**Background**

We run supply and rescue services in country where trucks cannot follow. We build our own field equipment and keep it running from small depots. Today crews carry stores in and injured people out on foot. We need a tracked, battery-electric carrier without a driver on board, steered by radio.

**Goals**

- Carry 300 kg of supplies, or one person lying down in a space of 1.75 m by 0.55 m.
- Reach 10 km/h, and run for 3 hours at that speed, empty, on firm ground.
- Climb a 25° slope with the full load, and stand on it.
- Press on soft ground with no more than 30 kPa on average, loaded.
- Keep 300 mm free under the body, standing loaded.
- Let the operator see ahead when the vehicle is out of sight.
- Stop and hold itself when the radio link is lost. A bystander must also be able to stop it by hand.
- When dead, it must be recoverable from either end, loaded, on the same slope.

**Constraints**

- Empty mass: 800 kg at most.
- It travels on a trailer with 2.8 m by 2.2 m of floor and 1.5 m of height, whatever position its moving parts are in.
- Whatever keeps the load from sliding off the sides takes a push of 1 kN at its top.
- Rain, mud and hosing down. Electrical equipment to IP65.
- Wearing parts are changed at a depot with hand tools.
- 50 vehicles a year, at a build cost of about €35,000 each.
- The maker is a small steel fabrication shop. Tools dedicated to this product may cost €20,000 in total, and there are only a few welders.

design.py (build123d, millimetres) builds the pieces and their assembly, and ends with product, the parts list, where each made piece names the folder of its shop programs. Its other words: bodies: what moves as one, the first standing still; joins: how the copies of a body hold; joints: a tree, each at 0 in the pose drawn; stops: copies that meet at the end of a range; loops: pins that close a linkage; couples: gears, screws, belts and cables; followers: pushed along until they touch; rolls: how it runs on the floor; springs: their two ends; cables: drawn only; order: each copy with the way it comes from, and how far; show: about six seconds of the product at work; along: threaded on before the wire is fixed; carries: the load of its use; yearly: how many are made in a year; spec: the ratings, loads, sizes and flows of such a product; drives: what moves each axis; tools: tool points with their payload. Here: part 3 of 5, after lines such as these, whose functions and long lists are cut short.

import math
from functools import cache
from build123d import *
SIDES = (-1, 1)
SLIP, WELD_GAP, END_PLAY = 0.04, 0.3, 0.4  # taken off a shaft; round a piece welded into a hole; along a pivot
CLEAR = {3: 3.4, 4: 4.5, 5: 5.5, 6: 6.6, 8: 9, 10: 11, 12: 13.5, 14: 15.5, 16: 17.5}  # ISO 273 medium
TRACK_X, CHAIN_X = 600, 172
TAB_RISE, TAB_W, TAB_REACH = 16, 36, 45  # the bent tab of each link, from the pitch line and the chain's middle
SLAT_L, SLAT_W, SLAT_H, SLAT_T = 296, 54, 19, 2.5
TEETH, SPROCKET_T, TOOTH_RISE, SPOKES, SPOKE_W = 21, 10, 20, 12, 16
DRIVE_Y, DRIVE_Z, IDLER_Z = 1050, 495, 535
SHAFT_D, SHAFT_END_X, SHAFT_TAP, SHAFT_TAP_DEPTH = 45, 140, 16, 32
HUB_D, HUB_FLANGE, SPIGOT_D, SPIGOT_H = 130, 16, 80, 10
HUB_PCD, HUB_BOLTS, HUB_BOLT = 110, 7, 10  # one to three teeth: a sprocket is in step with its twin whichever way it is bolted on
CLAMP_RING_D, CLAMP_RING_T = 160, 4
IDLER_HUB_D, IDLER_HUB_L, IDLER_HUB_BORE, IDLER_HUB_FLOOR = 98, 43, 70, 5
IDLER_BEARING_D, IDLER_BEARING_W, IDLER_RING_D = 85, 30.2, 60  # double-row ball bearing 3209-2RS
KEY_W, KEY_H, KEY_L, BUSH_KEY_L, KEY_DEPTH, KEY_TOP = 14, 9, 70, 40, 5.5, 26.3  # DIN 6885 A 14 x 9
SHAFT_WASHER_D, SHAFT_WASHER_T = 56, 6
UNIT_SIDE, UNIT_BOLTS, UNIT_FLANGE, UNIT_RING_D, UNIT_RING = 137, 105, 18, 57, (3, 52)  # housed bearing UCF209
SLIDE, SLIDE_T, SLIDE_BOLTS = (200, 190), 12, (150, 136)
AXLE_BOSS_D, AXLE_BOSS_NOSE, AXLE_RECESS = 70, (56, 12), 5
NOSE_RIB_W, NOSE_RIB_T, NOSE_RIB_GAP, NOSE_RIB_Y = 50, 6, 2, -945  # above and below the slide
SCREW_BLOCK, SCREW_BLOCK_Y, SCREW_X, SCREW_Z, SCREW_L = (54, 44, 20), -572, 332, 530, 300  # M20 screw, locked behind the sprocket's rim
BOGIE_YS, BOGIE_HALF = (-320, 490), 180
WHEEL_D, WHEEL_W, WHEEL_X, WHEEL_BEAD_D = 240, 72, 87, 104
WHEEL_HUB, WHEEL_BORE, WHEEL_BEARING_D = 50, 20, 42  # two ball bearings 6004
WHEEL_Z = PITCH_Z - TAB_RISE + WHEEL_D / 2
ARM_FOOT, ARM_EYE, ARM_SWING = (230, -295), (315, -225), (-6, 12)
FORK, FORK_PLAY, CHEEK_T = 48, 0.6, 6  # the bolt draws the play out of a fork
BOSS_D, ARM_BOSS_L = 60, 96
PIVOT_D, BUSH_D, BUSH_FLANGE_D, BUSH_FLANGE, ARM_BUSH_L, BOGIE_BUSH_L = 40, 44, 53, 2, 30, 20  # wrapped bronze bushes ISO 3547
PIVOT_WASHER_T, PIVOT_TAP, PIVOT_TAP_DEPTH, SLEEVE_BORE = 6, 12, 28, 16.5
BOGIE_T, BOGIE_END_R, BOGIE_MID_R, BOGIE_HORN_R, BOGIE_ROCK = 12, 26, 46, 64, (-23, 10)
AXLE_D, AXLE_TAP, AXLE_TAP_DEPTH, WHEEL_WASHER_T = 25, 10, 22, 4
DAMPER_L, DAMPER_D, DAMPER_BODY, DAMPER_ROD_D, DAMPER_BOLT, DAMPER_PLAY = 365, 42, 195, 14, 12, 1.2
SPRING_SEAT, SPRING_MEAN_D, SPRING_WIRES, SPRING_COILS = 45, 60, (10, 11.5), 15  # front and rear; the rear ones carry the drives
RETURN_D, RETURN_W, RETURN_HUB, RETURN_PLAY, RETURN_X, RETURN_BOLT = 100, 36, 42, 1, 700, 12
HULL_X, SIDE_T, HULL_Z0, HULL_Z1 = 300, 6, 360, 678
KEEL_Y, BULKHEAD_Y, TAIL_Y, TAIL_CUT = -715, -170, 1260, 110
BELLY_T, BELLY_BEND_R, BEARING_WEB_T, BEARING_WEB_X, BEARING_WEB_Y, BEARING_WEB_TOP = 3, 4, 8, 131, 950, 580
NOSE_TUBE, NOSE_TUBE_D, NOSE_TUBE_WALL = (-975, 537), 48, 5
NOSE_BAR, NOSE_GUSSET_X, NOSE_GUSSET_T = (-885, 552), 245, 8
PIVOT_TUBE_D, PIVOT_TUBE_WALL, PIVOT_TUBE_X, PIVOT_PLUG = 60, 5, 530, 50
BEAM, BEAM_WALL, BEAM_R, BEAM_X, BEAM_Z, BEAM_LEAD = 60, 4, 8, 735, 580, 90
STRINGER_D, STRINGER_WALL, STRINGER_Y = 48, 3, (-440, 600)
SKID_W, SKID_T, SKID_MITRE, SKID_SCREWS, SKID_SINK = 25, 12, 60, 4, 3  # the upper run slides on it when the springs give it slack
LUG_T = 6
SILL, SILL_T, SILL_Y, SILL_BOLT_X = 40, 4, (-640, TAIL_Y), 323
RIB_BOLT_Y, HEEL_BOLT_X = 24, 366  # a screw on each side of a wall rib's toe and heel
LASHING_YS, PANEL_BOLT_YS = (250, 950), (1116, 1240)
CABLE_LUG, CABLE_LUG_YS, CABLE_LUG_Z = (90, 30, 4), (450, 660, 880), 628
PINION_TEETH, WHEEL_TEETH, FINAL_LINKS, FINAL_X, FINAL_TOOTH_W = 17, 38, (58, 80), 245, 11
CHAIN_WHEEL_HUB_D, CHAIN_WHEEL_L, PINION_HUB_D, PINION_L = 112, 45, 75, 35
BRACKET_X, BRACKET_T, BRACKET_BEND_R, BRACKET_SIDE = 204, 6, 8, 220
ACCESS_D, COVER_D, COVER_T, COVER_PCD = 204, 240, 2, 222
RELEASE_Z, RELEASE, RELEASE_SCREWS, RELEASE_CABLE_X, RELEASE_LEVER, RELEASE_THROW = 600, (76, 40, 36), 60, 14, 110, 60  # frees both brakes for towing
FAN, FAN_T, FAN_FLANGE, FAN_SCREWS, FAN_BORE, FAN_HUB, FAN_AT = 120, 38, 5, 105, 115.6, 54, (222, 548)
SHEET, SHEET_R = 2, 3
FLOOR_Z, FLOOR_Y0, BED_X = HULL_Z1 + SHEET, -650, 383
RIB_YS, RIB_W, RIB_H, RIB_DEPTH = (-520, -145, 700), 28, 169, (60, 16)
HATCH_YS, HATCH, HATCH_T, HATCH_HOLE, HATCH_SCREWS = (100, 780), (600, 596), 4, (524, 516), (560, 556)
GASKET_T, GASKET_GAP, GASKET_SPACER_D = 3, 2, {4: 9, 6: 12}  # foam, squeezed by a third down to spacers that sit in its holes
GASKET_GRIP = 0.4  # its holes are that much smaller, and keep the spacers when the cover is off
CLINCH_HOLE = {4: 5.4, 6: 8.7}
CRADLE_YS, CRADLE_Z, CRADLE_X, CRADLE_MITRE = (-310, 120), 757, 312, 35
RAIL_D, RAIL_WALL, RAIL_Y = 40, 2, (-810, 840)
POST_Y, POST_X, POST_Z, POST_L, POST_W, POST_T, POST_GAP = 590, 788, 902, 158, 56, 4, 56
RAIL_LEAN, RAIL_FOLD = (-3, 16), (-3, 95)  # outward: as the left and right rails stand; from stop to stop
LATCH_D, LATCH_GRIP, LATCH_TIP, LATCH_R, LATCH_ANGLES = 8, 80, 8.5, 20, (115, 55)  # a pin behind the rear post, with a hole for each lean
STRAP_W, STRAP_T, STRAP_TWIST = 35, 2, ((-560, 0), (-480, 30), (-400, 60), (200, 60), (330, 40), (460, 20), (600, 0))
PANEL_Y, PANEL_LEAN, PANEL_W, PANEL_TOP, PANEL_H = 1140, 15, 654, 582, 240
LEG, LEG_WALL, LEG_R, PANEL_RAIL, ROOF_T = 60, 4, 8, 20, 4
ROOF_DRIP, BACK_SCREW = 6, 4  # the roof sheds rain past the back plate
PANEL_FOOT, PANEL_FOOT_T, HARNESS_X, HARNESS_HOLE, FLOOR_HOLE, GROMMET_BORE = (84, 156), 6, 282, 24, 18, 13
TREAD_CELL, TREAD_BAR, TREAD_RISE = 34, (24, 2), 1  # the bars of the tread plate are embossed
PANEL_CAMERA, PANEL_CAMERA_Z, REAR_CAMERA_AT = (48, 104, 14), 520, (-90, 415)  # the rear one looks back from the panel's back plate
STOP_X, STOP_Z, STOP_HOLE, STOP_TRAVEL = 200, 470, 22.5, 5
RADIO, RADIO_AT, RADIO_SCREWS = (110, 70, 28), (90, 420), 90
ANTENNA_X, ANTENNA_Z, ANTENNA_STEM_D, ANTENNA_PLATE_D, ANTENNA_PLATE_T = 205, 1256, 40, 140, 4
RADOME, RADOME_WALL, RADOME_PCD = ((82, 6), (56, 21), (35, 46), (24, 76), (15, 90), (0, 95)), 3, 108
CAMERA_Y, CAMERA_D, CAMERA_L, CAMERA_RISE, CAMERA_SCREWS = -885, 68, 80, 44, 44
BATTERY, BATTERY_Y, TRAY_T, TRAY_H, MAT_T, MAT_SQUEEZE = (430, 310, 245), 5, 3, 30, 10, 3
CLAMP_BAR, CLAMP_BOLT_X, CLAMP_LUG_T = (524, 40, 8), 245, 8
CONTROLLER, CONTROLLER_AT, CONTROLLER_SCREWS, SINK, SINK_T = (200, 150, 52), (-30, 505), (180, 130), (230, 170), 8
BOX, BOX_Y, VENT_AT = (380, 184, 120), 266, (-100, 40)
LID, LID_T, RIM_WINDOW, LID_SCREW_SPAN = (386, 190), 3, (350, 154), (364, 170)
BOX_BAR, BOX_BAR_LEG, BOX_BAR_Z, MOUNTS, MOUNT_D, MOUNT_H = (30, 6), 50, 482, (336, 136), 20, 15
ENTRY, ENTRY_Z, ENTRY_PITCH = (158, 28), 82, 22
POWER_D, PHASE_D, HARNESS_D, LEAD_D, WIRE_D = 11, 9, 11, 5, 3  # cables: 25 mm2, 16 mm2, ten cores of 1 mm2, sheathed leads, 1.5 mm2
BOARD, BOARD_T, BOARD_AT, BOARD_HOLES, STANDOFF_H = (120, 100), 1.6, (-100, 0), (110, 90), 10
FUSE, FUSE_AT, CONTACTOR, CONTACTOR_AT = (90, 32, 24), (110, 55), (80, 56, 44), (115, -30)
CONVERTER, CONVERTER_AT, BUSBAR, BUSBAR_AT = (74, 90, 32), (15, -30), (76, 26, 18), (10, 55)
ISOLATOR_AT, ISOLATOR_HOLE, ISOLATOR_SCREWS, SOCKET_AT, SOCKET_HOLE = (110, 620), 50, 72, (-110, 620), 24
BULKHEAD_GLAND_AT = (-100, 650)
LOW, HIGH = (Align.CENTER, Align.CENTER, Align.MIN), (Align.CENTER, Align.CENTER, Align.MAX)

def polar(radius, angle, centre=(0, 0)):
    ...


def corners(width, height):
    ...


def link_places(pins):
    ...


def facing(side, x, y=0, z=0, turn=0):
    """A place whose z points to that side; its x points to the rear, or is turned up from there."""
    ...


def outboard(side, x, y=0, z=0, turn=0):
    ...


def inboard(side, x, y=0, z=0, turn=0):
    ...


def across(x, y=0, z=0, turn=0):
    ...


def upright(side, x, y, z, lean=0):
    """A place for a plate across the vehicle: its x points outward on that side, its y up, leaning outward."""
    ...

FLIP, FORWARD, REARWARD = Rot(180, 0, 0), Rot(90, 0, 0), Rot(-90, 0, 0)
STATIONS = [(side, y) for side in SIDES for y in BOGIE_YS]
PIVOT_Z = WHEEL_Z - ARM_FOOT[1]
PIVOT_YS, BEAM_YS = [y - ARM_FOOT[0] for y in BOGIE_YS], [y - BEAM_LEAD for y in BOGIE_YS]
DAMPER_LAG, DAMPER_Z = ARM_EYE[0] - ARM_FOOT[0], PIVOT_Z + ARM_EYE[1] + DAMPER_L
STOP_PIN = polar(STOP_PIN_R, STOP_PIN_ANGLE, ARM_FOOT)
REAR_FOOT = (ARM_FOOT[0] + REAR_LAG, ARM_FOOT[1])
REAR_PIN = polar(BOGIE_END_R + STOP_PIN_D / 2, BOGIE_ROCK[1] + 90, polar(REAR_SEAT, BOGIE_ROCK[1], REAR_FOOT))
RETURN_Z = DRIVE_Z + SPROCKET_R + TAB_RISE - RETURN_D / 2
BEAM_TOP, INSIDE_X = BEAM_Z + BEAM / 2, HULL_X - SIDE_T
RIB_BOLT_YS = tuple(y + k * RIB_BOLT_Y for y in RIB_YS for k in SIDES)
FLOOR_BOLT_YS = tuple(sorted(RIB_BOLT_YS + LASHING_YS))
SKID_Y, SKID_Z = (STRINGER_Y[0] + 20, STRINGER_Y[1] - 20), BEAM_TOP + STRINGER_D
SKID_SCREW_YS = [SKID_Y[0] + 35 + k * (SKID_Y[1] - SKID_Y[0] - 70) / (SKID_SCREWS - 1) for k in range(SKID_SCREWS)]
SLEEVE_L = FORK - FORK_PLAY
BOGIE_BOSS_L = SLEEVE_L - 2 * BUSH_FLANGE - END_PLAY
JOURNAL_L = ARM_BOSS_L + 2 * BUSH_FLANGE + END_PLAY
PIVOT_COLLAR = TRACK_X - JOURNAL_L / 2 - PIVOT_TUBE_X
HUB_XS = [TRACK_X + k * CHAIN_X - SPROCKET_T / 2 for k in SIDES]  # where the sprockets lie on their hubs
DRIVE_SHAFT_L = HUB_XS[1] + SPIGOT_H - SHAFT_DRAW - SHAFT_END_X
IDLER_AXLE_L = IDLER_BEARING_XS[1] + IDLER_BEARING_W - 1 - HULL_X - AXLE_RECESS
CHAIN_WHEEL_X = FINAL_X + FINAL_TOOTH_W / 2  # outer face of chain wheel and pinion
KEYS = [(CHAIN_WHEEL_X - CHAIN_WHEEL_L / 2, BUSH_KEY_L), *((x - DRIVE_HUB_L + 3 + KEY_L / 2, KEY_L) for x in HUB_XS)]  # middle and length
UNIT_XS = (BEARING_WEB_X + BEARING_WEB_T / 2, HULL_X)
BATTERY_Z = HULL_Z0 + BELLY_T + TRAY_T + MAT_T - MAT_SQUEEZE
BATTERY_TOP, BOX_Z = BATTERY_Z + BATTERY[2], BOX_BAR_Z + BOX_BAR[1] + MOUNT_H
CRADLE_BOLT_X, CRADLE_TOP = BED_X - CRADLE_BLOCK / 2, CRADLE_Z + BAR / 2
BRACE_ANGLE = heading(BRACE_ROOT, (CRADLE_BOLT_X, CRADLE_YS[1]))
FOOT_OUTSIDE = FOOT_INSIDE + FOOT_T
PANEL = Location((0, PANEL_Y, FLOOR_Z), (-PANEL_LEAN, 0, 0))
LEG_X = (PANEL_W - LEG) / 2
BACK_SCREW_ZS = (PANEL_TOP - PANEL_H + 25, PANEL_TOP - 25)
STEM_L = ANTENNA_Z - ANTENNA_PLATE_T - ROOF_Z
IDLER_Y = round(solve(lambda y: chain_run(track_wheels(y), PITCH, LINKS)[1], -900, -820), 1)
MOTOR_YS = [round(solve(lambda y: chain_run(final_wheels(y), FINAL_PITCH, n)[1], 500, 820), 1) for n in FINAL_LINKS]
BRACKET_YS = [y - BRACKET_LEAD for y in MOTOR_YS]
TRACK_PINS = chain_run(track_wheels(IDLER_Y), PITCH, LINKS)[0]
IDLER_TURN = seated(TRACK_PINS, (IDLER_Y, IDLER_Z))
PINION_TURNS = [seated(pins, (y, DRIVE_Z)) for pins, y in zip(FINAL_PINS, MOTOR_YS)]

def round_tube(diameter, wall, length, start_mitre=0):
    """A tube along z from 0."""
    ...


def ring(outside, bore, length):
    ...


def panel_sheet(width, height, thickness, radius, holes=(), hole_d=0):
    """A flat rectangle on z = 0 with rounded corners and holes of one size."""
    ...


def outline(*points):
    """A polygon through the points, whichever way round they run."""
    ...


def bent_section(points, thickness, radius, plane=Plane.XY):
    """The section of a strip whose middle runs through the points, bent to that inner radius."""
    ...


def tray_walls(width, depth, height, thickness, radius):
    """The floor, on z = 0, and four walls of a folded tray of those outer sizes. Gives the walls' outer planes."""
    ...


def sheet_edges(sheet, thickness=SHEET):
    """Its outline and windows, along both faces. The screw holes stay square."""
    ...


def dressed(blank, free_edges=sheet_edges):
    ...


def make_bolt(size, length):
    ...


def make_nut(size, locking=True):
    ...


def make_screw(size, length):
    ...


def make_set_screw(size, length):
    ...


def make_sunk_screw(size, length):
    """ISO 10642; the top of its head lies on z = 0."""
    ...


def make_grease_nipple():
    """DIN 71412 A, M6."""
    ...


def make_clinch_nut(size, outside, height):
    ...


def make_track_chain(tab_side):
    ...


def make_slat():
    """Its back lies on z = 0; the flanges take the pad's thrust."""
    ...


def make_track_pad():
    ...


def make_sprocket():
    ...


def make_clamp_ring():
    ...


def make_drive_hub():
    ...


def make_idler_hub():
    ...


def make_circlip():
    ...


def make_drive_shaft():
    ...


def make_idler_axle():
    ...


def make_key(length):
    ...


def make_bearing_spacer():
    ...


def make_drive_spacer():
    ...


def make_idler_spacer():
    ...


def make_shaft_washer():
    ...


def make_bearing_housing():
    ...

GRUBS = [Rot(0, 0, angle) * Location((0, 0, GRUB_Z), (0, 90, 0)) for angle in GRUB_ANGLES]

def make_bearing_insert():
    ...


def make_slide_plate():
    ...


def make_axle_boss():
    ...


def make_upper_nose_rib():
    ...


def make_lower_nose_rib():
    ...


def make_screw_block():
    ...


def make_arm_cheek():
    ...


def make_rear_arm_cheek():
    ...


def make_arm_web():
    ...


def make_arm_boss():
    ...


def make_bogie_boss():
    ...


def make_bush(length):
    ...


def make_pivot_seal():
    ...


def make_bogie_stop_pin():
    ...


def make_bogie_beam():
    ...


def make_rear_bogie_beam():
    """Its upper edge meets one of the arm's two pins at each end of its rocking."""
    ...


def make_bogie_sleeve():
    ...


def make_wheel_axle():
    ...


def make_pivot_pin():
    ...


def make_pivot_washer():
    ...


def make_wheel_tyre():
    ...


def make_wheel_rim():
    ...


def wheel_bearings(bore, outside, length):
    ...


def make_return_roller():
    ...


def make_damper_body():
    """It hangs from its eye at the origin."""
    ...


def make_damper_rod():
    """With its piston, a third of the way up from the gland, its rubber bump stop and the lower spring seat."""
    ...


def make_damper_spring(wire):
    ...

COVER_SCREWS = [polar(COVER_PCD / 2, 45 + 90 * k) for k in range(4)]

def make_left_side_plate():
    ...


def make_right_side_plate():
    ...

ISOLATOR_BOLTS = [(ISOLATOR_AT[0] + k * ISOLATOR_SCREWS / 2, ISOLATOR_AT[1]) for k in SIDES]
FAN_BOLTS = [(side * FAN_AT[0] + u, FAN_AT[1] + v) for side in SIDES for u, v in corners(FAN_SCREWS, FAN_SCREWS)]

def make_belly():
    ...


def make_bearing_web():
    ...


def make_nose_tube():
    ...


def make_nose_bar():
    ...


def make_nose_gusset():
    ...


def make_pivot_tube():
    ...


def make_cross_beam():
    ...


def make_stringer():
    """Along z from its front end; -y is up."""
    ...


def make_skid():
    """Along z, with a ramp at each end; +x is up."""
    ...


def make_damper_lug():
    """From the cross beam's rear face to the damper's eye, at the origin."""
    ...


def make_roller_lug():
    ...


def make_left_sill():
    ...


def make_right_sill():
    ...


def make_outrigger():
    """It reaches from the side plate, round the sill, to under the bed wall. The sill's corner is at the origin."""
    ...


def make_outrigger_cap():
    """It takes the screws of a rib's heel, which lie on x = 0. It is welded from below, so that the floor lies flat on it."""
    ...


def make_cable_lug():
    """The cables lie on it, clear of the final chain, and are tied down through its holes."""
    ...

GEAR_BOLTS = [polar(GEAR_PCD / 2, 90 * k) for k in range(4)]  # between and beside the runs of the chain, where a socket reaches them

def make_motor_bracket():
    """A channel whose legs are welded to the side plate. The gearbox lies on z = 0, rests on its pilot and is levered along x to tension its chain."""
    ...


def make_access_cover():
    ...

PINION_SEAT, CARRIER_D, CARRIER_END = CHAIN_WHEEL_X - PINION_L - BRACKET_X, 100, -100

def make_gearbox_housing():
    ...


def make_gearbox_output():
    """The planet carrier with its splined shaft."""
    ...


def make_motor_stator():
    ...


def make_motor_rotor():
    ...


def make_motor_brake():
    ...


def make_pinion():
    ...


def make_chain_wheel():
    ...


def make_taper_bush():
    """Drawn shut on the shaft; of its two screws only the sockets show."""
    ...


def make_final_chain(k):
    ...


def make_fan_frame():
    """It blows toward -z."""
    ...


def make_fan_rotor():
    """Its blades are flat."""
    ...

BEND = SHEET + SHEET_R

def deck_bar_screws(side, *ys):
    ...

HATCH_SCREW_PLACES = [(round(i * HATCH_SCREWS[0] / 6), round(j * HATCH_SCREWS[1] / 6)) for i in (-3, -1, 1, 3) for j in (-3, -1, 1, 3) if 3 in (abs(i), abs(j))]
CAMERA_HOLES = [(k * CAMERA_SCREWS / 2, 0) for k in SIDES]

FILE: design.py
def panel_roof_blank():
    return panel_sheet(PANEL_W, LEG + ROOF_DRIP, ROOF_T, 3, [(ANTENNA_X, -ROOF_DRIP / 2)], HARNESS_HOLE)


def panel_roof_edges(roof):
    return sheet_edges(roof, ROOF_T)


def make_panel_roof():
    return dressed(panel_roof_blank(), panel_roof_edges)


PANEL_MIDDLE = PANEL_TOP - PANEL_H / 2
PANEL_CAMERA_HOLES = [(0, k * (PANEL_CAMERA[1] / 2 - 12)) for k in SIDES]


def tread_bars():
    """Middle and angle of each bar: cells of three, crossing from cell to cell."""
    step, margin, bars = TREAD_CELL / math.sqrt(2), TREAD_BAR[0] / 2 + 3, []
    for i in range(-13, 14):
        for j in range(-4 + i % 2, 5, 2):
            angle = 45 if i % 2 else -45
            for k in (-1, 0, 1):
                x, y = polar(k * TREAD_CELL / 3.4, angle + 90, (i * step, j * step))
                under_camera = abs(x) < PANEL_CAMERA[0] / 2 + margin and abs(y + PANEL_MIDDLE - PANEL_CAMERA_Z) < PANEL_CAMERA[1] / 2 + margin
                if abs(x) < PANEL_W / 2 - margin and abs(y) < PANEL_H / 2 - margin and not under_camera:
                    bars.append((x, y, angle))
    return bars


def panel_face_blank():
    with BuildPart() as blank:
        Box(PANEL_W, PANEL_H, SHEET, align=LOW)
    return blank.part


def make_panel_face():
    with BuildPart() as bar:
        with BuildSketch():
            Rectangle(*(size + 2 * TREAD_RISE for size in TREAD_BAR))
        extrude(amount=TREAD_RISE, taper=45)
    with BuildPart() as face:
        add(dressed(panel_face_blank()))
        with Locations((0, PANEL_CAMERA_Z - PANEL_MIDDLE)):
            Hole(6)
            with Locations(*PANEL_CAMERA_HOLES):
                Hole(CLEAR[4] / 2)
        for z, mode in ((SHEET, Mode.ADD), (0, Mode.SUBTRACT)):
            with Locations(*(Location((x, y, z), (0, 0, angle)) for x, y, angle in tread_bars())):
                add(bar.part, mode=mode)
    return face.part


RADIO_HOLES = [(k * RADIO_SCREWS / 2, 0) for k in SIDES]
BACK_H = PANEL_H - ROOF_T - 1
BACK_Z = PANEL_TOP - PANEL_H + BACK_H / 2


def panel_back_blank():
    """Its outer face lies on z = 0."""
    with BuildPart() as back:
        add(panel_sheet(PANEL_W, BACK_H, SHEET, 3, [(side * LEG_X, z - BACK_Z) for side in SIDES for z in BACK_SCREW_ZS], CLEAR[BACK_SCREW] + 1))
        with Locations(*((side * STOP_X, STOP_Z - BACK_Z) for side in SIDES)):
            Hole(STOP_HOLE / 2)
        with Locations((RADIO_AT[0], RADIO_AT[1] - BACK_Z)):
            with Locations(*RADIO_HOLES):
                Hole(CLEAR[4] / 2)
        with Locations((REAR_CAMERA_AT[0], REAR_CAMERA_AT[1] - BACK_Z)):
            Hole(6)
            with Locations(*PANEL_CAMERA_HOLES):
                Hole(CLEAR[4] / 2)
    return back.part


def make_panel_back():
    return dressed(panel_back_blank())


def make_antenna_stem():
    return round_tube(ANTENNA_STEM_D, RAIL_WALL, STEM_L, -PANEL_LEAN)


RADOME_SCREWS = [polar(RADOME_PCD / 2, angle) for angle in (45, 135, 270)]
ANTENNA_TAP, ANTENNA_STUD = 10, 14


def make_antenna_plate():
    with BuildPart() as plate:
        Cylinder(ANTENNA_PLATE_D / 2, ANTENNA_PLATE_T, align=HIGH)
        Hole(CLEAR[ANTENNA_TAP] / 2)
        with Locations(*RADOME_SCREWS):
            Hole(CLEAR[4] / 2)
    return plate.part


def make_antenna_cover():
    rim, inside = RADOME[0][0], [(42, 23), (31.5, 45), (21, 75), (13, 87.5), (0, 95 - RADOME_WALL)]
    with BuildPart() as cover:
        with BuildSketch(Plane.XZ):
            with BuildLine():
                Spline(*RADOME, tangents=((-1, 0.45), (-1, 0)))
                Line(RADOME[-1], inside[-1])
                Spline(*inside, tangents=((-1, 1.3), (-1, 0)))
                Polyline(inside[0], (inside[0][0], 0), (ANTENNA_PLATE_D / 2 + 0.5, 0), (ANTENNA_PLATE_D / 2 + 0.5, -2), (rim - 2, -2), (rim, 0), RADOME[0])
            make_face()
        revolve(axis=Axis.Z)
        with Locations(*RADOME_SCREWS):
            Cylinder(1.6, 14, align=LOW, mode=Mode.SUBTRACT)
    return cover.part


def make_antenna():
    with BuildPart() as antenna:
        Cylinder(11, 72, align=LOW)
        fillet(antenna.edges().group_by(Axis.Z)[-1], 6)
        Cylinder(ANTENNA_TAP / 2, ANTENNA_STUD, align=HIGH)
    return antenna.part


def make_tapping_screw():
    with BuildPart() as screw:
        Cylinder(4, 3, align=LOW)
        Cylinder(2.1, 13, align=HIGH)
    return screw.part


# Bought electrics: each stands on z = 0, with its tapped holes from below

TAP_DEPTH = 10


def unit_case(size, radius, taps, tap):
    with BuildPart() as case:
        add(panel_sheet(*size, radius))
        with Locations(*taps):
            Cylinder(tap / 2, TAP_DEPTH, align=LOW, mode=Mode.SUBTRACT)
    return case.part


def end_taps(size):
    return [(k * (size[0] / 2 - 9), 0) for k in SIDES]


STUD_H = 12
STUDS = {"fuse": (-25, 25), "contactor": (-14, 14), "busbar": (-26, 0, 26)}


def studded(size, xs):
    with BuildPart() as unit:
        add(unit_case(size, 5, end_taps(size), 5))
        with Locations(*((x, 0, size[2]) for x in xs)):
            Cylinder(8, 4, align=LOW)
            Cylinder(4, STUD_H, align=LOW)
    return unit.part


def make_converter():
    with BuildPart() as converter:
        add(unit_case(CONVERTER, 4, end_taps(CONVERTER), 5))
        with Locations((0, 0, CONVERTER[2])):
            with GridLocations(10, 0, 6, 1):
                Box(5, CONVERTER[1] - 30, 12, mode=Mode.SUBTRACT)
    return converter.part


def make_front_camera():
    with BuildPart() as camera:
        add(unit_case((CAMERA_D - 4, CAMERA_D - 4, 12), CAMERA_D / 2 - 3, CAMERA_HOLES, 4))
        with Locations(Location((0, 12, CAMERA_RISE), (90, 0, 0))):
            Cylinder(CAMERA_D / 2, CAMERA_L, align=LOW)
        fillet(camera.edges().filter_by(GeomType.CIRCLE).sort_by(Axis.Y)[0], 2)
        with Locations(Location((0, 12 - CAMERA_L, CAMERA_RISE), (-90, 0, 0))):
            Cylinder(CAMERA_D / 2 - 4, 6, align=LOW, mode=Mode.SUBTRACT)
    return camera.part


def make_camera_window():
    with BuildPart() as window:
        Cylinder(CAMERA_D / 2 - 4, 3, align=LOW)
        Cylinder(17, 5.5, align=LOW)
        with Locations((0, 0, 3.5)):
            Cylinder(14, 2, align=LOW, mode=Mode.SUBTRACT)
    return window.part


def make_panel_camera():
    with BuildPart() as camera:
        add(unit_case(PANEL_CAMERA, 5, PANEL_CAMERA_HOLES, 4))
        with Locations((0, -17, PANEL_CAMERA[2])):
            Cylinder(19, 24, align=LOW)
        fillet(camera.edges().group_by(Axis.Z)[-1], 11)
        with Locations((0, 27, PANEL_CAMERA[2])):
            Cylinder(13, 6, align=LOW)
            Cylinder(9, 6, align=LOW, mode=Mode.SUBTRACT)
    return camera.part


BATTERY_POLES = {"plus": (120, 115), "minus": (-120, 115), "charge": (-60, 115)}


def make_battery():
    with BuildPart() as battery:
        add(panel_sheet(*BATTERY, 12))
        with Locations((0, 0, BATTERY[2])):
            with Locations(*BATTERY_POLES.values()):
                Cylinder(13, STUD_H, align=LOW)
            with Locations((0, BATTERY_POLES["charge"][1])):
                Cylinder(11, 8, align=LOW)  # cap of the charge port's fuse
            with Locations(*((side * 150, -85) for side in SIDES)):  # handles
                Box(14, 100, 28, align=LOW)
                Box(14, 76, 18, align=LOW, mode=Mode.SUBTRACT)
    return battery.part


CONTROLLER_OUTLETS = [15 * (k - 3.5) for k in range(8)]


def make_controller():
    """Its moulded leads and sealed plugs stand in a row on its rear end."""
    length, height, depth = CONTROLLER
    with BuildPart() as controller:
        add(panel_sheet(length, height, 6, 6, corners(*CONTROLLER_SCREWS), CLEAR[6]))
        with BuildSketch():
            RectangleRounded(length - 44, height - 10, 8)
        extrude(amount=depth)
        with Locations((0, 0, depth)):
            with GridLocations(0, 14, 1, 9):
                Box(length - 70, 7, 16, mode=Mode.SUBTRACT)
        with Locations(*(Location((length / 2 - 22, v, 30), (0, 90, 0)) for v in CONTROLLER_OUTLETS)):
            Cylinder(6, STUD_H, align=LOW)
    return controller.part


def make_heat_plate():
    return panel_sheet(*SINK, SINK_T, 8, corners(*CONTROLLER_SCREWS), CLEAR[6])


def make_stop_body():
    """A 22 mm mushroom button with its sealed contacts behind the panel's face, z = 0."""
    with BuildPart() as body:
        Cylinder(14.75, 11, align=LOW)
        Cylinder(11, 13, align=HIGH)
        with Locations((0, 0, -13)):
            Box(15, 15, 32, align=HIGH)
        with Locations((0, 0, 10.2 - STOP_TRAVEL)):
            Cylinder(9.1, 6, align=LOW, mode=Mode.SUBTRACT)
    return body.part


def make_stop_head():
    with BuildPart() as head:
        with Locations((0, 0, 20)):
            Cylinder(20, 19, align=LOW)
        fillet(head.edges().group_by(Axis.Z)[-1], 9)
        with Locations((0, 0, 10.2)):
            Cylinder(9, 12, align=LOW)
    return head.part


def make_isolator():
    """It lies behind the wall, whose inner face is z = 0."""
    with BuildPart() as isolator:
        with BuildSketch():
            RectangleRounded(ISOLATOR_SCREWS + 16, ISOLATOR_HOLE + 12, 8)
        extrude(amount=-40)
        with Locations(*((k * ISOLATOR_SCREWS / 2, 0) for k in SIDES)):
            Cylinder(2.5, TAP_DEPTH, align=HIGH, mode=Mode.SUBTRACT)
        with BuildSketch(Plane.XY.offset(-40)):  # the cover over its studs, with a gland for each cable
            RectangleRounded(ISOLATOR_SCREWS, ISOLATOR_HOLE - 10, 8)
        extrude(amount=-STUD_H - 6)
        with Locations(*((k * 18, 0, -40) for k in SIDES)):
            Cylinder(11, STUD_H + 20, align=HIGH)
        with Locations(*((k * 18, 0, -40 - STUD_H) for k in SIDES)):
            Cylinder(POWER_D / 2, 30, align=HIGH, mode=Mode.SUBTRACT)
        Cylinder(ISOLATOR_HOLE / 2 - 0.5, 10, align=LOW)
        Cylinder(8.05, 10, align=LOW, mode=Mode.SUBTRACT)
        Cylinder(12.1, 4.1, align=LOW, mode=Mode.SUBTRACT)
    return isolator.part


def make_isolator_knob():
    with BuildPart() as knob:
        Cylinder(8, 12, align=LOW)
        Cylinder(12, 4, align=LOW)
        with BuildSketch(Plane.XY.offset(10.2)):
            SlotOverall(ISOLATOR_HOLE - 2, 18, rotation=90)
        extrude(amount=18)
    return knob.part


def bulkhead_fitting(thread, flange_d, height, bore=0):
    """A socket or gland whose thread goes down through a wall from z = 0."""
    with BuildPart() as fitting:
        Cylinder(flange_d / 2, 3, align=LOW)
        Cylinder(thread / 2 + 1.5, height, align=LOW)
        Cylinder(thread / 2, 12, align=HIGH)
        if bore:
            Hole(bore / 2)
    return fitting.part


def ring_nut(thread, flats, height):
    with BuildPart() as nut:
        with BuildSketch():
            RegularPolygon(flats / 2, 6, major_radius=False)
        extrude(amount=-height)
        Hole(thread / 2)
    return nut.part


# Battery stowage and electronics box

TRAY = (BATTERY[0] + 2 * TRAY_T + 4, BATTERY[1] + 2 * TRAY_T + 4)


def make_battery_tray():
    with BuildPart() as tray:
        tray_walls(*TRAY, TRAY_H, TRAY_T, TRAY_T)
        with BuildSketch():
            RectangleRounded(BATTERY[0] - 120, BATTERY[1] - 120, 20)
        extrude(amount=TRAY_T, mode=Mode.SUBTRACT)
    return tray.part


def make_battery_mat():
    return panel_sheet(BATTERY[0] - 4, BATTERY[1] - 4, MAT_T, 10)


def make_battery_clamp():
    return panel_sheet(*CLAMP_BAR, 6, [(side * CLAMP_BOLT_X, 0) for side in SIDES], CLEAR[8] + 1)


def make_clamp_lug():
    with BuildPart() as lug:
        with BuildSketch() as face:
            outline((-18, -30), (INSIDE_X - CLAMP_BOLT_X, -30), (INSIDE_X - CLAMP_BOLT_X, 30), (-18, 30))
            fillet(face.vertices().group_by(Axis.X)[0], 12)
            Circle(4, mode=Mode.SUBTRACT)
        extrude(amount=-CLAMP_LUG_T)
    return lug.part


def make_box_bar():
    """Its ends are bent down, and lie flat on the side plates for welding."""
    width, thickness = BOX_BAR
    half, middle, toe = INSIDE_X - thickness / 2, thickness / 2, thickness - BOX_BAR_LEG
    with BuildPart() as bar:
        extrude(bent_section([(-half, toe), (-half, middle), (half, middle), (half, toe)], thickness, BRACKET_BEND_R, Plane.XZ), amount=width / 2, both=True)
        with GridLocations(MOUNTS[0], 0, 2, 1):
            Hole(3)
    return bar.part


def make_mount_stud():
    with BuildPart() as stud:
        Cylinder(MOUNT_D / 2, 2, align=LOW)
        Cylinder(3, 10, align=HIGH)
    return stud.part


def make_mount_rubber():
    with BuildPart() as rubber:
        with Locations((0, 0, 2)):
            Cylinder(MOUNT_D / 2, MOUNT_H - 4, align=LOW)
        with Locations((0, 0, MOUNT_H)):
            Cylinder(4.7, 9, align=HIGH, mode=Mode.SUBTRACT)
    return rubber.part


def make_mount_nut():
    with BuildPart() as nut:
        with Locations((0, 0, MOUNT_H)):
            Cylinder(MOUNT_D / 2, 2, align=HIGH)
            Cylinder(4.7, 9, align=HIGH)
            Cylinder(3, 8, align=HIGH, mode=Mode.SUBTRACT)
    return nut.part


BOX_UNITS = {"Main fuse": (FUSE, FUSE_AT), "Contactor": (CONTACTOR, CONTACTOR_AT), "Converter": (CONVERTER, CONVERTER_AT), "Minus busbar": (BUSBAR, BUSBAR_AT)}
UNIT_SCREWS = [(at[0] + u, at[1] + v) for size, at in BOX_UNITS.values() for u, v in end_taps(size)]
STANDOFFS = [(BOARD_AT[0] + u, BOARD_AT[1] + v) for u, v in corners(*BOARD_HOLES)]
LID_SCREWS = corners(*LID_SCREW_SPAN) + corners(round(LID_SCREW_SPAN[0] / 3), LID_SCREW_SPAN[1])
BOX_L, BOX_WALL_H = BOX[0] - 2 * SHEET, BOX[2] - LID_T


def make_electronics_box():
    """Floor and long walls; the ends and the rim are welded on all round."""
    half, middle = (BOX[1] - SHEET) / 2, SHEET / 2
    with BuildPart() as box:
        extrude(bent_section([(-half, BOX_WALL_H), (-half, middle), (half, middle), (half, BOX_WALL_H)], SHEET, SHEET_R, Plane.YZ), amount=BOX_L / 2, both=True)
        for places, diameter in ((corners(*MOUNTS), CLEAR[6]), (UNIT_SCREWS, CLEAR[5]), (STANDOFFS, 4.2)):
            with Locations(*places):
                Hole(diameter / 2)
        with Locations(Location((VENT_AT[0], -half, VENT_AT[1]), (90, 0, 0))):
            Cylinder(6.15, 4 * SHEET, mode=Mode.SUBTRACT)
    return box.part


def make_box_end():
    with BuildPart() as end:
        with BuildSketch() as face:
            Rectangle(BOX[1], BOX_WALL_H, align=(Align.CENTER, Align.MIN))
            fillet(face.vertices().group_by(Axis.Y)[0], BEND)
            with Locations((0, ENTRY_Z)):
                RectangleRounded(*ENTRY, 8, mode=Mode.SUBTRACT)
        extrude(amount=SHEET / 2, both=True)
    return end.part


def lid_frame(thickness, hole):
    with BuildPart() as frame:
        add(panel_sheet(*LID, thickness, 5, LID_SCREWS, hole))
        with BuildSketch():
            RectangleRounded(*RIM_WINDOW, 6)
        extrude(amount=thickness, mode=Mode.SUBTRACT)
    return frame.part


def make_box_rim():
    return lid_frame(LID_T, CLINCH_HOLE[4])


def make_box_lid():
    return panel_sheet(*LID, LID_T, 5, LID_SCREWS, CLEAR[4])


def make_box_gasket():
    return lid_frame(GASKET_T, GASKET_SPACER_D[4] - GASKET_GRIP)


ENTRY_YS = [k * ENTRY_PITCH for k in range(-3, 4)]
ENTRY_CABLES = ((LEAD_D, POWER_D, POWER_D, LEAD_D, POWER_D, LEAD_D, LEAD_D), (LEAD_D, *[POWER_D] * 5, HARNESS_D))


def make_cable_entry(cables):
    """A rubber plate that snaps into the wall, whose outer face is z = 0. Its membranes close on the cables that pierce them."""
    with BuildPart() as entry:
        for z, rim, thickness in ((0, 8, 5), (-SHEET, 0, SHEET), (-SHEET - 2, 2, 2)):
            with BuildSketch(Plane.XY.offset(z)):
                RectangleRounded(ENTRY[0] + rim, ENTRY[1] + rim, 8 + rim / 2)
            extrude(amount=thickness)
        for y, diameter in zip(ENTRY_YS, cables):
            with Locations((y, 0)):
                Hole(diameter / 2)
    return entry.part

def make_grommet(hole, wall):
    """The wall's outer face is z = 0."""
    with BuildPart() as grommet:
        Cylinder(hole / 2, wall, align=HIGH)
        Cylinder(hole / 2 + 2.5, 2, align=LOW)
        with Locations((0, 0, -wall)):
            Cone(hole / 2 - 1, hole / 2 + 1.2, 2.5, align=HIGH)
        Hole(GROMMET_BORE / 2)
    return grommet.part


def make_control_board():
    return panel_sheet(*BOARD, BOARD_T, 3, corners(*BOARD_HOLES), 3.2)


# Where the copies stand

TRACK_XS = [side * TRACK_X for side in SIDES]
LINKS_ROUND = [across(x) * link * FORWARD for x in TRACK_XS for link in link_places(TRACK_PINS)]  # z points out of the loop
DRIVE_HUBS = [outboard(side, x, DRIVE_Y, DRIVE_Z) for side in SIDES for x in HUB_XS]
IDLER_HUBS = [outboard(side, x, IDLER_Y, IDLER_Z, IDLER_TURN) for side in SIDES for x in HUB_XS]
SPROCKETS = DRIVE_HUBS + IDLER_HUBS
IDLER_BEARINGS = [hub * Pos(0, 0, -IDLER_HUB_FLOOR - IDLER_BEARING_W) for hub in IDLER_HUBS]
SHAFT_WASHERS = [hub * Pos(0, 0, SPIGOT_H) for hub in DRIVE_HUBS[1::2]] + [hub * Pos(0, 0, -IDLER_HUB_FLOOR) for hub in IDLER_HUBS[1::2]]
UNITS = [outboard(side, x, DRIVE_Y, DRIVE_Z, 90) for side in SIDES for x in UNIT_XS]
UNIT_HOLES = [(DRIVE_Y + u, DRIVE_Z + v) for u, v in corners(UNIT_BOLTS, UNIT_BOLTS)]
SLIDE_HOLES = [(side, IDLER_Y + u, IDLER_Z + v) for side in SIDES for u, v in corners(*SLIDE_BOLTS)]
MOTORS = [outboard(side, BRACKET_X, y, DRIVE_Z, 90) for side, y in zip(SIDES, MOTOR_YS)]
BRACKETS = [outboard(side, BRACKET_X, y, DRIVE_Z, 90) for side, y in zip(SIDES, BRACKET_YS)]
GRUB_SCREWS = [unit * grub * Pos(0, 0, (SHAFT_D - SLIP) / 2 + 6) for unit in UNITS for grub in GRUBS]
NOSE_RIBS = [[Location((side * HULL_X, 0, IDLER_Z + k * (SLIDE[1] / 2 + NOSE_RIB_GAP + NOSE_RIB_T / 2)), (0, 90 - 90 * side, 0)) for side in SIDES] for k in SIDES]
OUTPUTS = [outboard(side, BRACKET_X, y, DRIVE_Z, turn) for side, y, turn in zip(SIDES, MOTOR_YS, PINION_TURNS)]
PINIONS = [output * Pos(0, 0, PINION_SEAT + PINION_L) for output in OUTPUTS]
CHAIN_WHEELS = [outboard(side, CHAIN_WHEEL_X, DRIVE_Y, DRIVE_Z) for side in SIDES]
KEY_SEATS = [[outboard(side, x, DRIVE_Y + SHAFT_D / 2 - KEY_DEPTH, DRIVE_Z) for x, _ in KEYS] for side in SIDES]
ARMS = [across(side * TRACK_X, y - ARM_FOOT[0], PIVOT_Z) for side, y in STATIONS]
BOGIES = [arm * Pos(*foot) for arm, foot in zip(ARMS, (ARM_FOOT, REAR_FOOT) * 2)]
WHEELS = [facing(k, side * TRACK_X + k * WHEEL_X, y + j * BOGIE_HALF, WHEEL_Z) for side, y in STATIONS for j in SIDES for k in SIDES]
PIVOT_ENDS = [outboard(side, TRACK_X + JOURNAL_L / 2, y - ARM_FOOT[0], PIVOT_Z) for side, y in STATIONS]
DAMPERS = [Pos(side * TRACK_X, y + DAMPER_LAG, DAMPER_Z) for side, y in STATIONS]
DAMPER_EYES = [outboard(side, TRACK_X, y + DAMPER_LAG, z) for side, y in STATIONS for z in (DAMPER_Z, DAMPER_Z - DAMPER_L)]
RETURNS = [outboard(side, RETURN_X, y - BEAM_LEAD, RETURN_Z) for side, y in STATIONS]
POSTS = [(side, k * POST_Y, lean) for side, lean in zip(SIDES, RAIL_LEAN) for k in SIDES]
LATCHES = [Pos(side * x, POST_Y + FOOT_OUTSIDE, z) * REARWARD for side, (x, z) in zip(SIDES, (polar(LATCH_R, angle, (POST_X, POST_Z)) for angle in LATCH_ANGLES))]
DECK_SCREWS = [place for side in SIDES for place in deck_bar_screws(side, -POST_Y, POST_Y)]
RIBS = [Location((side * BED_X, y, FLOOR_Z), (0, 0, 90 - 90 * side)) for side in SIDES for y in RIB_YS]
CRADLE_BOLTS = [Location((side * CRADLE_BOLT_X, y, CRADLE_TOP), (0, 0, 90 - side * (90 - angle))) for side in SIDES for y, angle in zip(CRADLE_YS, (0, BRACE_ANGLE))]
FLOOR_BOLTS, TOE_BOLTS, LASHING_EYES = ([Pos(side * SILL_BOLT_X, y) for side in SIDES for y in ys] for ys in (FLOOR_BOLT_YS, RIB_BOLT_YS, LASHING_YS))
HEEL_BOLTS = [Pos(side * HEEL_BOLT_X, y) for side in SIDES for y in RIB_BOLT_YS]
PANEL_BOLTS = [Pos(side * SILL_BOLT_X, y) for side in SIDES for y in PANEL_BOLT_YS]
HATCH_BOLTS = [Pos(u, y + v) for y in HATCH_YS for u, v in HATCH_SCREW_PLACES]
CONTROLLERS = [inboard(side, INSIDE_X - SINK_T, *CONTROLLER_AT) for side in SIDES]
IN_BOX, ON_BOX = Pos(0, BOX_Y, BOX_Z + SHEET), Pos(0, BOX_Y, BOX_Z + BOX[2])
BOX_MOUNTS = [Pos(u, BOX_Y + v, BOX_Z - MOUNT_H) for v, u in corners(*MOUNTS[::-1])]
STOP_BUTTONS = [PANEL * Pos(side * STOP_X, LEG + SHEET, STOP_Z) * REARWARD for side in SIDES]
ON_FACE, ON_BACK = PANEL * Pos(0, -SHEET, PANEL_CAMERA_Z) * FORWARD, PANEL * Pos(RADIO_AT[0], LEG, RADIO_AT[1]) * FORWARD
ON_REAR = PANEL * Pos(REAR_CAMERA_AT[0], LEG + SHEET, REAR_CAMERA_AT[1]) * REARWARD * Rot(0, 0, 180)
ISOLATOR = Pos(ISOLATOR_AT[0], TAIL_Y - BELLY_T, ISOLATOR_AT[1]) * REARWARD
SOCKET = Pos(SOCKET_AT[0], TAIL_Y, SOCKET_AT[1]) * REARWARD
ON_TAIL = Pos(0, TAIL_Y, RELEASE_Z) * REARWARD
FANS = [Pos(side * FAN_AT[0], TAIL_Y - BELLY_T, FAN_AT[1]) * FORWARD for side in SIDES]
VENT = Pos(VENT_AT[0], BOX_Y - BOX[1] / 2, BOX_Z + VENT_AT[1]) * FORWARD
GLAND = Pos(BULKHEAD_GLAND_AT[0], BULKHEAD_Y, BULKHEAD_GLAND_AT[1]) * FORWARD
FORK_OUTSIDE, WASHER_T, SCREW_Y = FORK / 2 + CHEEK_T, 2.5, IDLER_Y + AXLE_BOSS_D / 2 + SCREW_L
SCREW_STAND = SCREW_Y - SCREW_BLOCK_Y - SCREW_BLOCK[2] / 2  # of the head behind the block


def at(places, piece):
    return [place * piece for place in places]


def up(places, z):
    return [place * Pos(0, 0, z) for place in places]


def under(places, z):
    """Turned over, at that depth."""
    return [place * Pos(0, 0, -z) * FLIP for place in places]


def either_face(places, z):
    return [place * turn * Pos(0, 0, z) for place in places for turn in (FLIP, Pos())]


def spread(places, points):
    return [place * Pos(*point) for place in places for point in points]


def twist_at(x):
    return min(STRAP_TWIST, key=lambda row: abs(row[0] - x))[1]


if __name__ == "__main__":
    assembly = Compound(children=[
        across(SIDE_T / 2 - HULL_X) * make_left_side_plate(),  # Left side plate-1
        across(HULL_X - SIDE_T / 2) * make_right_side_plate(),  # Right side plate-1
        Pos() * make_belly(),  # Belly-1
        *at([across(side * BEARING_WEB_X) for side in SIDES], make_bearing_web()),  # Bearing web
        across(-INSIDE_X, *NOSE_TUBE) * make_nose_tube(),  # Nose tube-1
        across(-INSIDE_X, *NOSE_BAR) * make_nose_bar(),  # Nose bar-1
        *at([across(side * NOSE_GUSSET_X) for side in SIDES], make_nose_gusset()),  # Nose gusset
        *at([across(-PIVOT_TUBE_X, y, PIVOT_Z) for y in PIVOT_YS], make_pivot_tube()),  # Pivot tube
        *at(up(PIVOT_ENDS, -JOURNAL_L - PIVOT_COLLAR), make_pivot_pin()),  # Pivot pin
        *at([across(-BEAM_X, y, BEAM_Z) for y in BEAM_YS], make_cross_beam()),  # Cross beam
        *at([Pos(x, STRINGER_Y[0], BEAM_TOP + STRINGER_D / 2) * REARWARD for x in TRACK_XS], make_stringer()),  # Stringer
        *at([Plane((x, 0, SKID_Z + SKID_T / 2), x_dir=(0, 0, 1), z_dir=(0, 1, 0)).location for x in TRACK_XS], make_skid()),  # Skid
        *at([Pos(x, y, SKID_Z + SKID_T - SKID_SINK) for x in TRACK_XS for y in SKID_SCREW_YS], make_sunk_screw(5, 16)),  # Skid screw, thread lock
        *at([across(side * TRACK_X + k * (FORK + LUG_T) / 2, y + DAMPER_LAG, DAMPER_Z) for side, y in STATIONS for k in SIDES], make_damper_lug()),  # Damper lug
        *at([place * Pos(0, 0, k * (RETURN_HUB + RETURN_PLAY + LUG_T) / 2) for place in (across(side * RETURN_X, y - BEAM_LEAD, RETURN_Z) for side, y in STATIONS) for k in SIDES], make_roller_lug()),  # Roller lug
        Pos(-HULL_X, 0, HULL_Z1) * REARWARD * Rot(0, 0, 90) * make_left_sill(),  # Left sill-1
        Pos(HULL_X, 0, HULL_Z1) * REARWARD * make_right_sill(),  # Right sill-1
        *at([upright(side, HULL_X, SCREW_BLOCK_Y, SCREW_Z) for side in SIDES], make_screw_block()),  # Screw block
        *at([upright(side, HULL_X, y, HULL_Z1) for side in SIDES for y in RIB_YS], make_outrigger()),  # Outrigger
        *at([rib * Pos(HEEL_BOLT_X - BED_X, 0, -SHEET) for rib in RIBS], make_outrigger_cap()),  # Outrigger cap
        *at(NOSE_RIBS[0], make_lower_nose_rib()),  # Lower nose rib
        *at(NOSE_RIBS[1], make_upper_nose_rib()),  # Upper nose rib
        *at([bracket * Rot(0, 0, 90) for bracket in BRACKETS], make_motor_bracket()),  # Motor bracket
        *at([Location((side * INSIDE_X, y, CABLE_LUG_Z), (0, 0, 90 - 90 * side)) for side in SIDES for y in CABLE_LUG_YS], make_cable_lug()),  # Cable lug
        Pos(0, BATTERY_Y, HULL_Z0 + BELLY_T) * make_battery_tray(),  # Battery tray-1
        *at([Location((side * CLAMP_BOLT_X, BATTERY_Y, BATTERY_TOP), (0, 0, 90 - 90 * side)) for side in SIDES], make_clamp_lug()),  # Clamp lug
        *at([Pos(0, BOX_Y + k * MOUNTS[1] / 2, BOX_BAR_Z) for k in SIDES], make_box_bar()),  # Box bar

        *at([arm * Pos(0, 0, k * (FORK + CHEEK_T) / 2) for arm in ARMS[::2] for k in SIDES], make_arm_cheek()),  # Arm cheek
        *at([arm * Pos(0, 0, k * (FORK + CHEEK_T) / 2) for arm in ARMS[1::2] for k in SIDES], make_rear_arm_cheek()),  # Rear arm cheek
        *at(ARMS, make_arm_web()),  # Arm web
        *at(ARMS, make_arm_boss()),  # Arm boss
        *at(spread(ARMS, [STOP_PIN]) + spread(ARMS[1::2], [REAR_PIN]), make_bogie_stop_pin()),  # Bogie stop pin
        *at(either_face(ARMS, ARM_BOSS_L / 2), make_bush(ARM_BUSH_L)),  # Arm bush
        *at(either_face(ARMS, (ARM_BOSS_L + JOURNAL_L) / 4) + either_face(BOGIES, (BOGIE_BOSS_L + FORK) / 4), make_pivot_seal()),  # Pivot seal
        *at([arm * Pos(0, BOSS_D / 2) * REARWARD for arm in ARMS] + [bogie * Pos(0, -BOGIE_MID_R) * FORWARD for bogie in BOGIES], make_grease_nipple()),  # Grease nipple
        *at(PIVOT_ENDS + PINIONS, make_pivot_washer()),  # Pivot washer
        *at(up(PIVOT_ENDS + PINIONS, PIVOT_WASHER_T), make_bolt(PIVOT_TAP, 25)),  # Pivot bolt, thread lock
        *at(BOGIES[::2], make_bogie_beam()),  # Bogie beam
        *at(BOGIES[1::2], make_rear_bogie_beam()),  # Rear bogie beam
        *at([bogie * FLIP for bogie in BOGIES], make_bogie_boss()),  # Bogie boss
        *at(either_face(BOGIES, BOGIE_BOSS_L / 2), make_bush(BOGIE_BUSH_L)),  # Bogie bush
        *at(up(BOGIES, -SLEEVE_L / 2), make_bogie_sleeve()),  # Bogie sleeve
        *at(up(BOGIES[::2], FORK_OUTSIDE), make_bolt(16, 90)),  # Bogie bolt
        *at(under(BOGIES[::2], FORK_OUTSIDE), make_nut(16)),  # Bogie nut
        *at(up(BOGIES[1::2], FORK_OUTSIDE), make_bolt(16, 75)),  # Rear bogie bolt, thread lock
        *at(under(BOGIES[1::2], FORK_OUTSIDE), make_nut(16, False)),  # Rear bogie nut
        *at([across(side * TRACK_X, y + k * BOGIE_HALF, WHEEL_Z) for side, y in STATIONS for k in SIDES], make_wheel_axle()),  # Wheel axle
        *at(WHEELS, make_wheel_tyre()),  # Road wheel tyre
        *at(WHEELS, make_wheel_rim()),  # Road wheel rim
        *at(WHEELS, wheel_bearings(WHEEL_BORE, WHEEL_BEARING_D, WHEEL_HUB)),  # Road wheel bearings
        *at(up(WHEELS, WHEEL_HUB / 2), ring(28, 10.5, WHEEL_WASHER_T)),  # Wheel washer
        *at(up(WHEELS, WHEEL_HUB / 2 + WHEEL_WASHER_T), make_bolt(AXLE_TAP, 20)),  # Wheel bolt, thread lock
        *at(DAMPERS[::2], make_damper_body()),  # Damper body
        *at(DAMPERS[::2], make_damper_rod()),  # Damper rod
        *at(up(DAMPERS[::2], SPRING_SEAT - DAMPER_L), make_damper_spring(SPRING_WIRES[0])),  # Damper spring
        *at(DAMPERS[1::2], make_damper_body()),  # Rear damper body
        *at(DAMPERS[1::2], make_damper_rod()),  # Rear damper rod
        *at(up(DAMPERS[1::2], SPRING_SEAT - DAMPER_L), make_damper_spring(SPRING_WIRES[1])),  # Rear damper spring
        *at(up(DAMPER_EYES, FORK_OUTSIDE), make_bolt(DAMPER_BOLT, 75)),  # Damper bolt
        *at(under(DAMPER_EYES, FORK_OUTSIDE), make_nut(DAMPER_BOLT)),  # Damper nut
        *at(RETURNS, make_return_roller()),  # Return roller
        *at(RETURNS, wheel_bearings(RETURN_BOLT, 32, RETURN_HUB)),  # Return roller bearings
        *at(up(RETURNS, (RETURN_HUB + RETURN_PLAY) / 2 + LUG_T), make_bolt(RETURN_BOLT, 75)),  # Roller bolt
        *at(under(RETURNS, (RETURN_HUB + RETURN_PLAY) / 2 + LUG_T), make_nut(RETURN_BOLT)),  # Roller nut

        *at(MOTORS, make_gearbox_housing()),  # Gearbox housing
        *at(OUTPUTS, make_gearbox_output()),  # Gearbox output
        *at(MOTORS, make_motor_stator()),  # Motor stator
        *at(MOTORS, make_motor_rotor()),  # Motor rotor
        *at(MOTORS, make_motor_brake()),  # Motor brake
        *at(up(spread(MOTORS, GEAR_BOLTS), BRACKET_T), ring(24, 13, WASHER_T)),  # Gearbox washer
        *at(up(spread(MOTORS, GEAR_BOLTS), BRACKET_T + WASHER_T), make_bolt(12, 25)),  # Gearbox bolt, thread lock
        *at(PINIONS, make_pinion()),  # Pinion
        *at(CHAIN_WHEELS, make_chain_wheel()),  # Chain wheel
        *at(CHAIN_WHEELS, make_taper_bush()),  # Taper bush
        across(-FINAL_X) * make_final_chain(0),  # Left final chain-1
        across(FINAL_X) * make_final_chain(1),  # Right final chain-1
        *at(up(BRACKETS, HULL_X - BRACKET_X), make_access_cover()),  # Access cover
        *at(up(spread(BRACKETS, COVER_SCREWS), HULL_X - BRACKET_X + COVER_T), make_screw(6, 10)),  # Cover screw, thread lock
        *at(UNITS, make_bearing_housing()),  # Bearing housing
        *at(UNITS, make_bearing_insert()),  # Bearing insert
        *at(GRUB_SCREWS, make_set_screw(8, 6)),  # Bearing set screw, thread lock
        *at([outboard(side, x + UNIT_FLANGE, *hole) for side in SIDES for x in UNIT_XS for hole in UNIT_HOLES], make_bolt(14, 45)),  # Bearing bolt
        *at([inboard(side, x, *hole) for side in SIDES for x in (BEARING_WEB_X - BEARING_WEB_T / 2, INSIDE_X) for hole in UNIT_HOLES], make_nut(14)),  # Bearing nut
        *at([outboard(side, SHAFT_END_X + DRIVE_SHAFT_L, DRIVE_Y, DRIVE_Z) for side in SIDES], make_drive_shaft()),  # Drive shaft
        *at([seats[0] for seats in KEY_SEATS], make_key(BUSH_KEY_L)),  # Bush key
        *at([seat for seats in KEY_SEATS for seat in seats[1:]], make_key(KEY_L)),  # Key
        *at(CHAIN_WHEELS, make_bearing_spacer()),  # Bearing spacer
        *at(up(DRIVE_HUBS[::2], SPIGOT_H), make_drive_spacer()),  # Drive spacer
        *at(DRIVE_HUBS, make_drive_hub()),  # Drive hub
        *at(up(SPROCKETS, SPROCKET_T / 2), make_sprocket()),  # Sprocket
        *at(up(SPROCKETS, SPROCKET_T), make_clamp_ring()),  # Clamp ring
        *at(up(spread(SPROCKETS, [polar(HUB_PCD / 2, 360 * k / HUB_BOLTS) for k in range(HUB_BOLTS)]), SPROCKET_T + CLAMP_RING_T), make_bolt(HUB_BOLT, 30)),  # Sprocket bolt, thread lock
        *at(SHAFT_WASHERS, make_shaft_washer()),  # Shaft washer
        *at(up(SHAFT_WASHERS, SHAFT_WASHER_T), make_bolt(SHAFT_TAP, 35)),  # Shaft bolt, thread lock

        *at([outboard(side, HULL_X, IDLER_Y, IDLER_Z) for side in SIDES], make_slide_plate()),  # Slide plate
        *at([outboard(side, HULL_X + SLIDE_T, IDLER_Y, IDLER_Z) for side in SIDES], make_axle_boss()),  # Axle boss
        *at([outboard(side, HULL_X + AXLE_RECESS + IDLER_AXLE_L, IDLER_Y, IDLER_Z) for side in SIDES], make_idler_axle()),  # Idler axle
        *at([outboard(side, HULL_X + SLIDE_T, y, z) for side, y, z in SLIDE_HOLES], make_bolt(12, 40)),  # Slide bolt
        *at([inboard(side, INSIDE_X, y, z) for side, y, z in SLIDE_HOLES], ring(24, 13, WASHER_T)),  # Slide washer
        *at([inboard(side, INSIDE_X - WASHER_T, y, z) for side, y, z in SLIDE_HOLES], make_nut(12)),  # Slide nut
        *at([Pos(side * SCREW_X, SCREW_Y, SCREW_Z) * REARWARD for side in SIDES], make_bolt(20, SCREW_L)),  # Tension screw
        *at([Pos(side * SCREW_X, SCREW_BLOCK_Y + SCREW_BLOCK[2] / 2, SCREW_Z) * REARWARD for side in SIDES], make_nut(20, False)),  # Tension lock nut
        *at(IDLER_HUBS, make_idler_hub()),  # Idler hub
        *at(IDLER_BEARINGS, ring(IDLER_BEARING_D, IDLER_RING_D + 0.1, IDLER_BEARING_W)),  # Idler bearing outer ring
        *at(IDLER_BEARINGS, ring(IDLER_RING_D, SHAFT_D, IDLER_BEARING_W)),  # Idler bearing inner ring
        *at(IDLER_BEARINGS, make_circlip()),  # Circlip
        *at(up(IDLER_BEARINGS[::2], IDLER_BEARING_W), make_idler_spacer()),  # Idler spacer

        *at([across(x - CHAIN_X) for x in TRACK_XS], make_track_chain(1)),  # Left-hand track chain
        *at([across(x + CHAIN_X) for x in TRACK_XS], make_track_chain(-1)),  # Right-hand track chain
        *at(up(LINKS_ROUND, TAB_RISE), make_slat()),  # Slat
        *at([link * Pos(0, 0, TAB_RISE + SLAT_T) * FORWARD for link in LINKS_ROUND], make_track_pad()),  # Track pad

        *at(under(CONTROLLERS, 0), make_heat_plate()),  # Heat plate
        *at(CONTROLLERS, make_controller()),  # Motor controller
        *at(up(spread(CONTROLLERS, corners(*CONTROLLER_SCREWS)), 6), make_screw(6, 20)),  # Controller screw, thread lock
        Pos(0, BATTERY_Y, HULL_Z0 + BELLY_T + TRAY_T) * make_battery_mat(),  # Battery mat-1
        Pos(0, BATTERY_Y, BATTERY_Z) * make_battery(),  # Battery-1
        Pos(0, BATTERY_Y, BATTERY_TOP) * make_battery_clamp(),  # Battery clamp-1
        *at([Pos(side * CLAMP_BOLT_X, BATTERY_Y, BATTERY_TOP + CLAMP_BAR[2]) for side in SIDES], make_bolt(8, 16)),  # Clamp bolt, thread lock
        *at(BOX_MOUNTS, make_mount_stud()),  # Mount stud
        *at(BOX_MOUNTS, make_mount_rubber()),  # Mount rubber
        *at(BOX_MOUNTS, make_mount_nut()),  # Mount nut
        *at(up(BOX_MOUNTS, MOUNT_H + SHEET), make_screw(6, 8)),  # Mount screw, thread lock
        Pos(0, BOX_Y, BOX_Z) * make_electronics_box(),  # Electronics box-1
        *at([across(side * (BOX_L + SHEET) / 2, BOX_Y, BOX_Z) for side in SIDES], make_box_end()),  # Box end
        ON_BOX * Pos(0, 0, -LID_T) * make_box_rim(),  # Box rim-1
        outboard(-1, BOX[0] / 2, BOX_Y, BOX_Z + ENTRY_Z) * make_cable_entry(ENTRY_CABLES[0]),  # Left cable entry-1
        outboard(1, BOX[0] / 2, BOX_Y, BOX_Z + ENTRY_Z) * make_cable_entry(ENTRY_CABLES[1]),  # Right cable entry-1
        VENT * bulkhead_fitting(12, 17, 6),  # Box vent-1
        VENT * Pos(0, 0, -SHEET) * ring_nut(12, 17, 5),  # Box vent nut-1
        IN_BOX * Pos(*FUSE_AT) * studded(FUSE, STUDS["fuse"]),  # Main fuse-1
        IN_BOX * Pos(*CONTACTOR_AT) * studded(CONTACTOR, STUDS["contactor"]),  # Contactor-1
        IN_BOX * Pos(*CONVERTER_AT) * make_converter(),  # Converter-1
        IN_BOX * Pos(*BUSBAR_AT) * studded(BUSBAR, STUDS["busbar"]),  # Minus busbar-1
        *at(under(spread([IN_BOX], UNIT_SCREWS), SHEET), make_screw(5, 10)),  # Unit screw, thread lock
        *at(up(spread([IN_BOX], STANDOFFS), -SHEET), ring(4.2, 3, STANDOFF_H)),  # Standoff
        IN_BOX * Pos(*BOARD_AT, STANDOFF_H - SHEET) * make_control_board(),  # Control board-1
        *at(up(spread([IN_BOX], STANDOFFS), STANDOFF_H - SHEET + BOARD_T), make_screw(3, 6)),  # Board screw, thread lock
        *at(under(spread([ON_BOX], LID_SCREWS), LID_T), make_clinch_nut(4, 7.9, 2)),  # Lid nut
        ON_BOX * make_box_gasket(),  # Box gasket-1
        *at(spread([ON_BOX], LID_SCREWS), ring(GASKET_SPACER_D[4], CLEAR[4], GASKET_GAP)),  # Lid spacer
        ON_BOX * Pos(0, 0, GASKET_GAP) * make_box_lid(),  # Box lid-1
        *at(up(spread([ON_BOX], LID_SCREWS), GASKET_GAP + LID_T), make_screw(4, 12)),  # Lid screw, thread lock
        ISOLATOR * make_isolator(),  # Isolator-1
        ISOLATOR * make_isolator_knob(),  # Isolator knob-1
        *at([Pos(x, TAIL_Y, z) * REARWARD for x, z in ISOLATOR_BOLTS], make_screw(5, 10)),  # Isolator screw, thread lock
        SOCKET * bulkhead_fitting(SOCKET_HOLE, 34, 20),  # Charging socket-1
        SOCKET * Pos(0, 0, -BELLY_T) * ring_nut(SOCKET_HOLE, 30, 5),  # Charging socket nut-1
        GLAND * bulkhead_fitting(12, 18, 18, 6.5),  # Cable gland-1
        GLAND * Pos(0, 0, -BELLY_T) * ring_nut(12, 17, 5),  # Cable gland nut-1
        *at(FANS, make_fan_frame()),  # Fan frame
        *at(FANS, make_fan_rotor()),  # Fan rotor
        *at([Pos(x, TAIL_Y, z) * REARWARD for x, z in FAN_BOLTS], make_screw(4, 16)),  # Fan screw
